**Desk globe: product brief**

**Product**
- An unlit desk globe: a map-covered ball that turns on a tilted axis, held by a half ring on a round foot.
- For people who want an ornament for a desk or shelf that they can also spin.
- A middle-priced gift. Cost matters, but the finish sells it: black ball, brass-coloured metalwork.
- 20,000 a year.

**Must fit**
- The map comes as printed strips for a 150 mm ball. Their tips meet unevenly within 10 mm of each pole and must be hidden.
- A shelf 200 mm deep with 300 mm of clear height.
- No more than 0.7 kg unpacked.

**Use**
- The axis leans like the Earth's: 23.5 degrees, within 3.
- The ball turns without end both ways, under 0.1 N at the equator, and stays where it is left.
- The map never rubs on the frame, even when the globe is lifted or turned over.
- A sideways push of 1.4 N at the height of the ball's centre, from any direction, does not tip it.
- It survives a hand leaning on its highest point, or on top of the ball, with 60 N, without tipping or lasting damage.
- A damaged ball can be replaced without cutting or ungluing anything.
- It must not scratch polished furniture.

**Environment**
- Dry rooms, dusted with a soft cloth. No oil or grease that could reach the map.

**Maker**
- A maker of metal and plastic home ornaments.
- A mould or die here can core a hole from the side in one place only.
- Assembly is by hand at a bench, with simple jigs.

# The design

**What the brief sets**

The 150 mm ball fixes the scale. The three hard cases are the 60 N hand load, which can act well off the foot's centre, the sideways push high up, and a ball that must turn freely yet stay put.

**Design decisions**

1. **The rod stands still and the ball turns on it.** A rod fixed in the ball and turning in the frame would carry its end nuts round with it and work them loose. So a 4 mm steel axle is screwed through the upper sleeve of the frame, and the ball runs on it in two plastic pole caps. Their 4.3 mm bores leave 0.3 mm of play and run dry.

2. **The ball rests on the lower sleeve and is never pinched.** The sleeves' inner faces are 160.5 mm apart and the ball over its caps is 154 mm, so it can float 6.5 mm. This also lets it slide in sideways. The ball weighs about 1.7 N: 1.54 N acts along the axis at a radius of about 2.8 mm, and 0.72 N acts sideways at 2 mm. With friction of 0.35 that makes 2 N mm, or 0.03 N at the equator.

3. **Friction holds the ball only if it is balanced.** On an axis leaning 25 degrees, 2 N mm is overcome by about 6 g on one side of the wall (2 / (0.00981 × 0.42 × 75)). So the halves part at the equator and are filled from the poles, which keeps the walls even all round. A split through the poles would also put a seam through both pole holes.

4. **The joint sets the wall at 2.4 mm.** At the equator it divides into a 1.0 mm lip, a 0.3 mm gap and a 1.1 mm tongue. The gap takes up unequal shrinkage, and eight tapered ribs centre the halves across it.

5. **The half ring is set off centre.** A ring centred on the ball with the same 82 mm inner radius would leave 7 mm all round, but under 1 mm near the north pole with the ball lifted 6.5 mm. Moving the ring's centre 2.5 mm north, and 2 mm beyond the axis, leaves 2.5 mm over the map in that position. At rest the closest point is the stem boss, at 3.5 mm.

6. **The frame is one aluminium casting.** Brazing it from bar and turned sleeves means three joints each, 60,000 a year, and each can pull the bores out of line. In one casting, both pole bores are drilled in one jig. The ring is 12.5 mm wide and 4 mm thick. The top finial stands 43.5 mm off the stem's line, so the lever to the ring's widest point is 44 mm: 60 × 44 / (4 × 12.5² / 6) = 25 MPa, far below the alloy's yield of about 160 MPa. Zinc would weigh about 107 g against 44 g. It would add almost no stability, because the extra weight hangs toward the side where the globe tips first.

7. **The stem stands under the ball's centre.** A hand on the ball then presses straight down into the foot. One M5 screw from below clamps washer, foot and an 11 mm brass collar against the frame's boss, with 9.6 mm of thread engaged. At 3 N m it pulls about 3 kN (3000 / (0.2 × 5)). That keeps the collar's faces closed up to about 5.5 N m, against 60 N × 43.5 mm = 2.6 N m.

8. **The foot is a drawn steel shell with a heavy steel dish in it.** A solid steel foot of this outline would hold about 190 cm³ in its skirt and shoulder alone: 1.5 kg, twice the limit. The shell without the dish would tip at about 1.3 N. The 1.9 mm dish adds 162 g where it helps most. Doubling its thickness would bring the globe to about 0.72 kg, so I stop there.

9. **The foot's top is held from both sides.** The sheet is 0.91 mm thick. Inside, a 30 × 3 mm washer covers nearly all of the 31 mm flat, but it can only push up. On the side that a hand presses down, the collar does the pushing. A plain 13 mm collar would put about 205 MPa in the sheet at its edge, above the 140 MPa at which soft DC01 may already yield. So the collar spreads in a cove to 30 mm at its lower end, and the stem's moment reaches the cone on both sides. With 60 N on the top finial, the sheet carries 2610 / (π × 14.7²) + 60 / (2π × 14.7) = 4.5 N per mm at the collar's rim, 2 mm from the cone: 4.5 × 2 × 6 / 0.91² = 65 MPa.

10. **The caps do three jobs.** At 25 mm across they hide the map's tips, carry the ball, and guide the axle in. Play in the lower sleeve lets the axle's tip wander about 2 mm by the time it reaches the far cap (0.2 / 15 × 149). The cap's funnel catches a tip 2.8 mm off line.

**Making, at 20,000 a year**

- **Ball halves, ABS:** injection moulded with the gate at the pole; drilling the pole hole removes it. Tongue and socket have 1 degree of draft.
- **Pole caps, ABS:** injection moulded with an edge gate, so the bearing face stays clean.
- **Frame, A380 aluminium:** die cast flat, parting in its middle plane. The one coring slide goes to the stem boss; the sleeves are cast solid and drilled. Then it is polished, brass plated and lacquered.
- **Axle, mild steel:** straightened wire, cut, pointed, threaded M4 at both ends and blackened.
- **Finials and collar, brass:** turned from bar.
- **Foot, DC01 steel:** blanked, drawn in stages, trimmed, pierced, polished, brass plated and lacquered. No wall narrows toward the rim, so it leaves the punch.
- **Dish, galvanised steel:** drawn once, trimmed and pierced.
- **Pad, 1 mm felt:** die cut.
- **Bought:** M5 × 25 socket screw, M5 wave washer, 30 × 3 mm washer.

**Assembly**

1. Cement the ball's halves together, smooth the seam and lay the map.
2. Cement in the caps, with a rod through both to line them up.
3. Stand collar and frame on the foot. Fit the screw with its washers and thread lock, and tighten to 3 N m.
4. Glue the dish into the skirt, up against the ledge, then the felt under it.
5. Run one finial home on the axle's short thread, with thread lock.
6. Set the ball on the lower sleeve. Feed the axle up from below, with the foot at the bench's edge to give it room, and screw it in until its finial seats.
7. Tighten the upper finial as a lock nut and spin the ball to check it.

To replace a ball, undo steps 7 and 6.

**Check against the brief**

The model does not yet have the wider foot and dish called for below.

| Target | Verdict |
|---|---|
| 150 mm ball, strip tips hidden | Met: 150 mm; caps cover 12.5 mm round each pole |
| Shelf 200 deep, 300 high | Met: 169 × 150 mm in plan, 256 mm high |
| 0.7 kg | Met: ball 172 g, dish 162, foot 122, frame 44, collar 27, axle 20, washer 16, rest about 14: 0.58 kg |
| Axis 23.5 ± 3 degrees | Met: 25 degrees |
| Under 0.1 N to turn, stays put | 0.03 N calculated; both to be tested |
| Map never rubs | Met: 3.5 mm at rest, 2.5 mm with the ball lifted |
| 1.4 N push | Met: 5.7 N × 46 mm / 158.5 mm = 1.65 N in the worst direction, toward the ring |
| 60 N on top or on the ball | Missed. Pressed straight down, it does not tip: the load acts at most 43.5 mm out, inside the dish's 49.4 mm standing edge. About 2.4 N outward at the same time would tip it, and a leaning hand easily gives that: foot and dish must be wider before release, within 0.7 kg and by an amount still to be worked out from the side push of real hands. The axle's finial now passes the skirt with about 9 mm to spare, so if the foot must grow by more than that all round, the axle has to be screwed into the lower sleeve from above. Lasting damage is not expected, at 65 MPa in the foot's top against 140 MPa, but is to be tested |
| Ball replaceable | Met |
| No scratching | Met: only felt touches the furniture |
| Middle price | Not costed |

**Weak spots**

- The 65 MPa in the foot's top is a hand sum, which takes the collar's rim and the washer as stiff. This is the first thing to test.
- A hard spin can exceed 1.65 N and needs a hand on the foot. The wider foot will raise that figure.
- The cast boss may be porous where it is tapped.
- The thick hub may leave a faint sink mark on the caps.
- Retightening the stem screw means peeling off the felt.

design.py (build123d, millimetres) builds the pieces and their assembly, and ends with product, the parts list, where each made piece names the folder of its shop programs. Its other words: bodies: what moves as one, the first standing still; joins: how the copies of a body hold; joints: a tree, each at 0 in the pose drawn; holds_by: the pair that keeps a setting, or hand, or load; stops: copies that meet at the end of a range; order: each copy with the way it comes from, and how far; show: about six seconds of the product at work; yearly: how many are made in a year; spec: the ratings, loads, sizes and flows of such a product.

FILE: design.py
"""Desk globe: a ball that turns on a tilted axle, in a half meridian on a stepped base."""
import math

from build123d import *


# Ball
BALL_R = 75
TILT = 25
WALL = 2.4
LAP = 4  # tongue and socket at the equator
JOINT_R = BALL_R - 1  # the socket's mouth
LAP_GAP = 0.3  # a side: room for the halves' unequal shrinkage
RIBS, RIB_R, RIB_TIP_R = 8, 0.6, 0.35  # crush ribs on the tongue centre the halves across that gap
MOUTH_R = 0.5
CEMENT_GAP = 0.1  # a side, round the caps' hubs
DRAFT = 1  # of the mouldings
ROOT_R = 0.8  # inside corners of the mouldings
POLE_HOLE_D, POLE_SINK_D = 10, 11.8

# Pole caps: the ball's bearings
CAP_D, CAP_H, CAP_RIM, CAP_DOME_R = 25, 2, 1.1, 40
CAP_FLAT_D = 7  # the thrust face
HUB_L = 3  # ends about flush with the inside of the shell
BEARING_D, BEARING_L = 4.3, 2
FUNNEL_D = 8.6  # leads the axle's tip into the bearing from inside the ball
CAP_TOP = BALL_R + CAP_H

# Meridian: its centre lies beyond the axis and north of the ball's, so the ball clears it at both ends of its float
ARC_R, ARC_W = 94.5, 12.5  # outside radius and width
ARC_T = 4  # thickness
ARC_OFFSET, ARC_RISE = 2, 2.5
ARC_DRAFT = 3
BLEND_R = 2
NORTH_OUT, SOUTH_OUT = ARC_R + ARC_RISE, ARC_R - ARC_RISE  # the sleeves' outer faces, from the ball's centre
SLEEVE_D, NORTH_SLEEVE_L = 9.5, 13.5
SOUTH_SLEEVE_L = SOUTH_OUT - CAP_TOP  # the ball rests on it
SLEEVE_BORE = 4.2  # of the south sleeve; the north one is tapped for the axle
BOSS_D = 14
BOSS_L = 14.5
BOSS_SEAT = 93  # below the ball's centre
BOSS_THREAD_L, BOSS_HOLE_L = 11, 12.2

# Axle and finials, M4 x 0.7 (ISO 261): the south finial is the axle's head, the north one locks it in the tapped sleeve
AXLE_D, AXLE_PITCH, AXLE_CHAMFER = 4, 0.7, 0.5
NORTH_GRIP, SOUTH_GRIP = 5.5, 6  # the axle's length in each finial
AXLE_L = NORTH_GRIP + NORTH_OUT + SOUTH_OUT + SOUTH_GRIP
NORTH_THREAD_L, SOUTH_THREAD_L = 21, 8.5
FINIAL_D, FINIAL_CENTRE, NECK_D, COVE_R = 8.5, 6, 6.5, 1.8
FINIAL_HOLE_L, FINIAL_THREAD_L = 8.8, 7.7  # to the tap's tip: 6.1 of the axle goes in before a lead of 3 pitches binds
FINIAL_SINK_D = 4.6

# Stem: a collar, which one screw, M5 x 0.8 (ISO 261), clamps between the base and the meridian's boss
STEM_D, STEM_L, EDGE_BREAK = 13, 11, 0.3
STEM_FOOT_D, STEM_FOOT_T, STEM_COVE_R = 30, 2.5, 7  # it spreads over nearly all of the base's flat top
SCREW_D, SCREW_PITCH, SCREW_L = 5, 0.8, 25
HEAD_D, HEAD_H, KEY_AF, KEY_DEPTH = 8.5, 5, 4, 2.5  # ISO 4762
SCREW_HOLE_D = 5.3  # ISO 273 fine, in stem, base and washers
WASHER_D, WASHER_T = 30, 3
LOCK_D, LOCK_T = 10, 0.5  # DIN 137

# Base: its outside as (radius, height), from the rim up
BASE_R, BASE_H, TOP_R = 54.5, 53, 16.5
SKIRT_H = 9.5
SHOULDER_FOOT, SHOULDER_TOP, SHOULDER_R = (52, 10), (42, 23.5), 18
RING_EDGE, RING_ROOT = (41.5, 27), (38, 28)
FLARE_FOOT, FLARE_R = (37.5, 31), 45
BASE_BEND_R = 1.5  # outside, on the crisp top edge too
SHEET_T = 0.91

# Bottom disc: a heavy steel dish in the skirt, whose rim seats under the base's ledge
DISC_D, DISC_T, DISC_BEND_R = 106.8, 1.9, 4
DISC_SEAT = 8.7  # above the base's rim
DISC_PROUD = 0.5  # keeps the base's cut edge off the felt
DISC_H = DISC_SEAT + DISC_PROUD
KEY_HOLE_D = 8  # lets a key reach the screw
PAD_D, PAD_T = 2 * BASE_R, 1

END_PLAY = NORTH_OUT - NORTH_SLEEVE_L - CAP_TOP  # the bare axle above the north cap
BASE_FOOT = PAD_T + DISC_PROUD
BASE_TOP = BASE_FOOT + BASE_H
CENTRE_Z = BASE_TOP + STEM_L + BOSS_SEAT
NORTH_SEAT = Rot(0, 180, 0) * Pos(0, 0, -NORTH_OUT)
SOUTH_SEAT = Pos(0, 0, -SOUTH_OUT)
STEM_SEAT = Rot(0, -TILT, 0) * Pos(0, 0, -BOSS_SEAT)
ON_FLOOR = (Align.CENTER, Align.CENTER, Align.MIN)
UNDER_FLOOR = (Align.CENTER, Align.CENTER, Align.MAX)


def lean(height, angle=DRAFT):
    return height * math.tan(math.radians(angle))


def corners(sketch, *places):
    """The sketch's vertices at these places."""
    return [sketch.vertices().sort_by_distance((x, y, 0))[0] for x, y in places]


def dome_section():
    with BuildSketch() as section:
        Circle(BALL_R)
        Circle(BALL_R - WALL, mode=Mode.SUBTRACT)
        Rectangle(2 * BALL_R, 2 * BALL_R, align=(Align.MIN, Align.MIN), mode=Mode.INTERSECT)
    return section.sketch


def shell(section, drilled, ribs=0):
    """Half of the ball, with its equator on z = 0."""
    with BuildPart() as half:
        revolve(Plane.XZ * section, axis=Axis.Z)
        if ribs:
            with PolarLocations(JOINT_R - RIB_R, ribs):
                Cone(RIB_TIP_R, RIB_R, LAP, align=UNDER_FLOOR)  # tapered for a lead-in
        if drilled:
            with Locations((0, 0, BALL_R)):
                CounterSinkHole(POLE_HOLE_D / 2, POLE_SINK_D / 2, 2 * WALL, 90)
    return half.part


def make_north_shell(drilled=True):
    socket_l = LAP + ROOT_R
    mouth, floor = (JOINT_R, 0), (JOINT_R - lean(socket_l), socket_l)
    with BuildSketch() as section:
        add(dome_section())
        Polygon((0, 0), mouth, floor, (0, socket_l), align=None, mode=Mode.SUBTRACT)  # socket
        fillet(corners(section, floor), ROOT_R)
        fillet(corners(section, mouth), MOUTH_R)
    return shell(section.sketch, drilled)


def make_south_shell(drilled=True):
    inner_r, root = BALL_R - WALL, (JOINT_R - LAP_GAP, 0)
    with BuildSketch() as section:
        add(dome_section())
        Polygon((inner_r, 0), (inner_r + lean(LAP), -LAP), (root[0] - lean(LAP), -LAP), root, align=None)  # tongue
        fillet(corners(section, root), ROOT_R)
    return shell(section.sketch, drilled, RIBS)


def make_pole_cap():
    """A low dome that lies on the ball, with a hub in the pole hole; its origin is the pole."""
    r, hub_r, bore_r = CAP_D / 2, POLE_HOLE_D / 2 - CEMENT_GAP, BEARING_D / 2
    root, rim = ((x, math.sqrt(BALL_R ** 2 - x ** 2) - BALL_R) for x in (hub_r, r))
    edge, flat = (r - lean(CAP_RIM), rim[1] + CAP_RIM), (CAP_FLAT_D / 2, CAP_H)
    throat = (bore_r + lean(BEARING_L, DRAFT / 2), CAP_H - BEARING_L)
    with BuildSketch() as section:
        with BuildLine():
            Polyline(flat, (bore_r, CAP_H), throat, (FUNNEL_D / 2, -HUB_L), (hub_r - lean(HUB_L), -HUB_L), root)  # hub
            RadiusArc(root, rim, BALL_R)
            Line(rim, edge)
            RadiusArc(edge, flat, -CAP_DOME_R)
        make_face()
        fillet(corners(section, root), ROOT_R)
    with BuildPart() as cap:
        revolve(Plane.XZ * section.sketch, axis=Axis.Z)
    return cap.part


def boss(d, length):
    """A round boss on z = 0, whose far end is drafted from the die's parting."""
    with BuildPart() as stub:
        with BuildSketch(Plane.YZ):
            Polygon((-d, 0), (d, 0), (d, length - lean(d)), (0, length), (-d, length - lean(d)), align=None)
        extrude(amount=d, both=True)
        Cylinder(d / 2, 3 * length, mode=Mode.INTERSECT)
    return stub.part


def make_meridian(drilled=True):
    """Its origin is the ball's centre, and its Z the polar axis."""
    inner_r, half_t, edge = ARC_R - ARC_W, ARC_T / 2, lean(ARC_T / 2, ARC_DRAFT)
    centre = (-ARC_OFFSET, 0, ARC_RISE)
    bosses = [NORTH_SEAT * boss(SLEEVE_D, NORTH_SLEEVE_L), SOUTH_SEAT * boss(SLEEVE_D, SOUTH_SLEEVE_L), STEM_SEAT * boss(BOSS_D, BOSS_L)]
    with BuildPart() as meridian:
        with BuildSketch(Plane(origin=centre)):
            Polygon((inner_r, 0), (inner_r + edge, -half_t), (ARC_R - edge, -half_t), (ARC_R, 0), (ARC_R - edge, half_t), (inner_r + edge, half_t), align=None)
        revolve(axis=Axis(centre, (0, 1, 0)))
        split(bisect_by=Plane.YZ)
        add(bosses)
        roots = meridian.edges().filter_by(GeomType.LINE).filter_by(lambda e: abs(abs(e.center().Y) - half_t) < 0.01)
        fillet(roots, BLEND_R)
        if drilled:
            with Locations(NORTH_SEAT):
                Hole(AXLE_D / 2, NORTH_SLEEVE_L + 1)  # tapped through
            with Locations(SOUTH_SEAT):
                Hole(SLEEVE_BORE / 2, SOUTH_SLEEVE_L + 1)
            with Locations(STEM_SEAT):
                Hole(SCREW_D / 2, BOSS_THREAD_L)  # tapped
                Hole((SCREW_D - SCREW_PITCH) / 2, BOSS_HOLE_L)
    return meridian.part


def make_axle():
    """Its origin is its south tip."""
    with BuildPart() as axle:
        Cylinder(AXLE_D / 2, AXLE_L, align=ON_FLOOR)
        chamfer(axle.edges().filter_by(GeomType.CIRCLE), AXLE_CHAMFER)
    return axle.part


def neck():
    """The finial's cove as (radius, height): its centre, its start on the flange and its end on the ball."""
    r, ball = FINIAL_D / 2, Vector(0, FINIAL_CENTRE)
    cove_x = NECK_D / 2 + COVE_R
    cove = Vector(cove_x, FINIAL_CENTRE - math.sqrt((r + COVE_R) ** 2 - cove_x ** 2))
    start = Vector(r, cove.Y - math.sqrt(COVE_R ** 2 - (cove_x - r) ** 2))
    return cove, start, ball + (cove - ball) * (r / (r + COVE_R))


def make_finial():
    """A cap nut: ball, neck and flange, seated on z = 0."""
    r, (cove, start, end) = FINIAL_D / 2, neck()
    tip = (0, FINIAL_CENTRE + r)
    with BuildPart() as nut:
        with BuildSketch(Plane.XZ):
            with BuildLine():
                Polyline(tip, (0, 0), (r, 0), start)
                ThreePointArc(start, (NECK_D / 2, cove.Y), end)
                ThreePointArc(end, (r, FINIAL_CENTRE), tip)
            make_face()
        revolve(axis=Axis.Z)
        with Locations(Rot(180, 0, 0)):
            CounterSinkHole(AXLE_D / 2, FINIAL_SINK_D / 2, FINIAL_THREAD_L, 90)
            Hole((AXLE_D - AXLE_PITCH) / 2, FINIAL_HOLE_L)
    return nut.part


def make_stem():
    r, foot_r = STEM_D / 2, STEM_FOOT_D / 2
    root, rim, top = (r, STEM_FOOT_T), (foot_r, STEM_FOOT_T), (r, STEM_L)
    with BuildSketch() as section:
        Polygon((0, 0), (foot_r, 0), rim, root, top, (0, STEM_L), align=None)
        chamfer(corners(section, (foot_r, 0), rim, top), EDGE_BREAK)
        fillet(corners(section, root), STEM_COVE_R)
    with BuildPart() as stem:
        revolve(Plane.XZ * section.sketch, axis=Axis.Z)
        Hole(SCREW_HOLE_D / 2)
    return stem.part


def base_form():
    """The base's outside as a solid: skirt, ledge, shoulder, two ring steps, flare and flat top."""
    with BuildPart() as form:
        with BuildSketch(Plane.XZ) as outline:
            with BuildLine():
                Polyline((TOP_R, BASE_H), (0, BASE_H), (0, 0), (BASE_R, 0), (BASE_R, SKIRT_H), SHOULDER_FOOT)
                RadiusArc(SHOULDER_FOOT, SHOULDER_TOP, -SHOULDER_R)
                Polyline(SHOULDER_TOP, RING_EDGE, RING_ROOT, FLARE_FOOT)
                RadiusArc(FLARE_FOOT, (TOP_R, BASE_H), FLARE_R)
            make_face()
            fillet(outline.vertices().filter_by(lambda v: v.X > 1 and v.Y > 1), BASE_BEND_R)
        revolve(axis=Axis.Z)
    return form.part


def make_base(pierced=True):
    form = base_form()
    with BuildPart() as base:
        add(form)
        offset(amount=-SHEET_T, openings=base.faces().sort_by(Axis.Z)[0])
        if pierced:
            Hole(SCREW_HOLE_D / 2)
    return base.part


def disc(d, t, bore=0):
    with BuildPart() as flat:
        with BuildSketch():
            Circle(d / 2)
            if bore:
                Circle(bore / 2, mode=Mode.SUBTRACT)
        extrude(amount=t)
    return flat.part


def dish_form():
    """The bottom disc's outside as a solid."""
    with BuildPart() as form:
        Cylinder(DISC_D / 2, DISC_H, align=ON_FLOOR)
        fillet(form.edges().sort_by(Axis.Z)[0], DISC_BEND_R)
    return form.part


def make_bottom_disc(pierced=True):
    form = dish_form()
    with BuildPart() as dish:
        add(form)
        offset(amount=-DISC_T, openings=dish.faces().sort_by(Axis.Z)[-1])
        if pierced:
            Hole(KEY_HOLE_D / 2)
    return dish.part


def make_pad():
    return disc(PAD_D, PAD_T)


def make_washer():
    return disc(WASHER_D, WASHER_T, SCREW_HOLE_D)


def make_lock_washer():  # a wave washer, drawn as the screw presses it flat
    return disc(LOCK_D, LOCK_T, SCREW_HOLE_D)


def make_screw():
    with BuildPart() as screw:
        Cylinder(SCREW_D / 2, SCREW_L, align=UNDER_FLOOR)
        Cylinder(HEAD_D / 2, HEAD_H, align=ON_FLOOR)
        with BuildSketch(Plane.XY.offset(HEAD_H)):
            RegularPolygon(KEY_AF / 2, 6, major_radius=False)
        extrude(amount=-KEY_DEPTH, mode=Mode.SUBTRACT)
    return screw.part


if __name__ == "__main__":
    north = Location((0, 0, CENTRE_Z), (0, TILT, 0))
    south = north * Rot(180, 0, 0)
    under_top = Location((0, 0, BASE_TOP - SHEET_T), (180, 0, 0))
    finial = make_finial()
    pole_cap = make_pole_cap()  # the same at the south pole
    assembly = Compound(children=[
        Pos(0, 0, BASE_FOOT) * make_base(),  # Base-1
        Pos(0, 0, PAD_T) * make_bottom_disc(),  # Bottom disc-1
        Pos(0, 0, 0) * make_pad(),  # Pad-1
        Pos(0, 0, BASE_TOP) * make_stem(),  # Stem-1
        under_top * make_washer(),  # Washer-1
        under_top * Pos(0, 0, WASHER_T) * make_lock_washer(),  # Lock washer-1
        under_top * Pos(0, 0, WASHER_T + LOCK_T) * make_screw(),  # Base screw-1
        north * make_meridian(),  # Meridian-1
        north * Pos(0, 0, -SOUTH_OUT - SOUTH_GRIP) * make_axle(),  # Axle-1
        north * Pos(0, 0, NORTH_OUT) * finial,  # Finial-1
        south * Pos(0, 0, SOUTH_OUT) * finial,  # Finial-2
        north * make_north_shell(),  # North shell-1
        south * make_south_shell(),  # South shell-1
        *[pole * Pos(0, 0, BALL_R) * pole_cap for pole in (north, south)],  # Pole cap
    ])

UP = [math.sin(math.radians(TILT)), 0, math.cos(math.radians(TILT))]
DOWN = [-v for v in UP]
ABOVE, BELOW = [0, 0, 1], [0, 0, -1]


def thread(male, d, pitch, seat, length):
    """A thread that runs from the seat along its Z."""
    return {"male": male, "d": d, "pitch": pitch, "from": list(seat.position), "to": list((seat * Pos(0, 0, length)).position)}


product = {
    "name": "Desk globe",
    "yearly": 20000,
    "pieces": {
        "Base": {"folder": "base", "material": "steel DC01", "finish": "brass"},
        "Bottom disc": {"folder": "bottom_disc", "material": "galvanised steel DX51D", "finish": "zinc steel"},
        "Pad": {"folder": "pad", "material": "felt", "finish": "black felt"},
        "Stem": {"folder": "stem", "material": "brass C360", "finish": "brass"},
        "Meridian": {"folder": "meridian", "material": "aluminium A380", "finish": "brass",
                     "threads": [thread(False, AXLE_D, AXLE_PITCH, NORTH_SEAT, NORTH_SLEEVE_L), thread(False, SCREW_D, SCREW_PITCH, STEM_SEAT, BOSS_THREAD_L)]},
        "Axle": {"folder": "axle", "material": "mild steel S235", "finish": "blackened steel",
                 "threads": [thread(True, AXLE_D, AXLE_PITCH, Pos(0, 0, 0), SOUTH_THREAD_L), thread(True, AXLE_D, AXLE_PITCH, Pos(0, 0, AXLE_L), -NORTH_THREAD_L)]},
        "Finial": {"folder": "finial", "material": "brass C360", "finish": "brass", "threads": [thread(False, AXLE_D, AXLE_PITCH, Pos(0, 0, 0), FINIAL_THREAD_L)]},
        "North shell": {"folder": "north_shell", "material": "ABS", "finish": "black plastic"},
        "South shell": {"folder": "south_shell", "material": "ABS", "finish": "black plastic"},
        "Pole cap": {"folder": "pole_cap", "material": "ABS", "finish": "black plastic"},
        "Washer": {"bought": "thick fender washer 5.3 x 30 x 3, zinc plated", "material": "mild steel S235", "finish": "zinc steel", "grams": 16},
        "Lock washer": {"bought": "DIN137 M5"},
        "Base screw": {"bought": "ISO4762 M5x25"},
    },
    "bodies": {"stand": ["Base-1"], "ball": ["North shell-1", "South shell-1", "Pole cap-1", "Pole cap-2"]},
    "joins": [
        ["North shell-1", "South shell-1", "glue"],  # gap-filling ABS cement, also under the caps
        ["Pole cap-1", "North shell-1", "glue"],
        ["Pole cap-2", "South shell-1", "glue"],
        ["Bottom disc-1", "Base-1", "glue"],  # round its wall; the ledge takes the load
        ["Pad-1", "Bottom disc-1", "glue"],
    ],
    # The ball turns without end, and only friction stops it. The range is its float along the axle, up to the upper sleeve.
    "joints": [{"name": "spin", "type": "turn-slide", "on": "stand", "moves": "ball", "at": [0, 0, CENTRE_Z], "axis": UP, "range": [0, END_PLAY], "holds_by": "hand"}],
    "stops": [{"joint": "spin.slide", "at": 0, "between": ["Pole cap-2", "Meridian-1"]},
              {"joint": "spin.slide", "at": END_PLAY, "between": ["Pole cap-1", "Meridian-1"]}],
    "order": [
        {"put": ["Base-1"]},
        {"put": ["Stem-1"], "from": ABOVE, "travel": 20},
        {"put": ["Meridian-1"], "from": ABOVE, "travel": 20},
        {"group": "screw", "steps": [
            {"put": ["Base screw-1"]},
            {"put": ["Lock washer-1"], "from": ABOVE, "travel": 30},
            {"put": ["Washer-1"], "from": ABOVE, "travel": 30},
        ]},
        {"put": ["@screw"], "from": BELOW, "travel": 80},  # with a 4 mm key to 3 N m, and thread lock
        {"put": ["Bottom disc-1"], "from": BELOW, "travel": 15},
        {"put": ["Pad-1"], "from": BELOW, "travel": 10},
        {"group": "ball", "steps": [
            {"put": ["South shell-1"]},
            {"put": ["North shell-1"], "from": UP, "travel": 20},
            {"put": ["Pole cap-1"], "from": UP, "travel": 15},
            {"put": ["Pole cap-2"], "from": DOWN, "travel": 15},
        ]},
        {"put": ["@ball"], "from": [0, -1, 0], "travel": 140},
        {"group": "axle", "steps": [{"put": ["Axle-1"]}, {"put": ["Finial-2"], "from": DOWN, "travel": 12}]},  # run home, with thread lock
        # The axle spears the ball where it rests on the south sleeve, finds the north cap's funnel, and is screwed in until Finial-2 seats
        {"put": ["@axle"], "from": DOWN, "travel": AXLE_L + 10},
        {"put": ["Finial-1"], "from": UP, "travel": 12},  # tightened on the tapped sleeve as a lock nut
    ],
    "show": [{"move": {"spin.turn": 720}, "seconds": 4}, {"move": {"spin.turn": 360}, "seconds": 2}],
    "spec": {"size": [None, 2 * BALL_R, 256], "grams": 577,
             "loads": [{"on": "Finial-1", "newtons": 60, "way": BELOW}, {"on": "North shell-1", "newtons": 60, "way": BELOW}]},  # a hand that leans on it
}
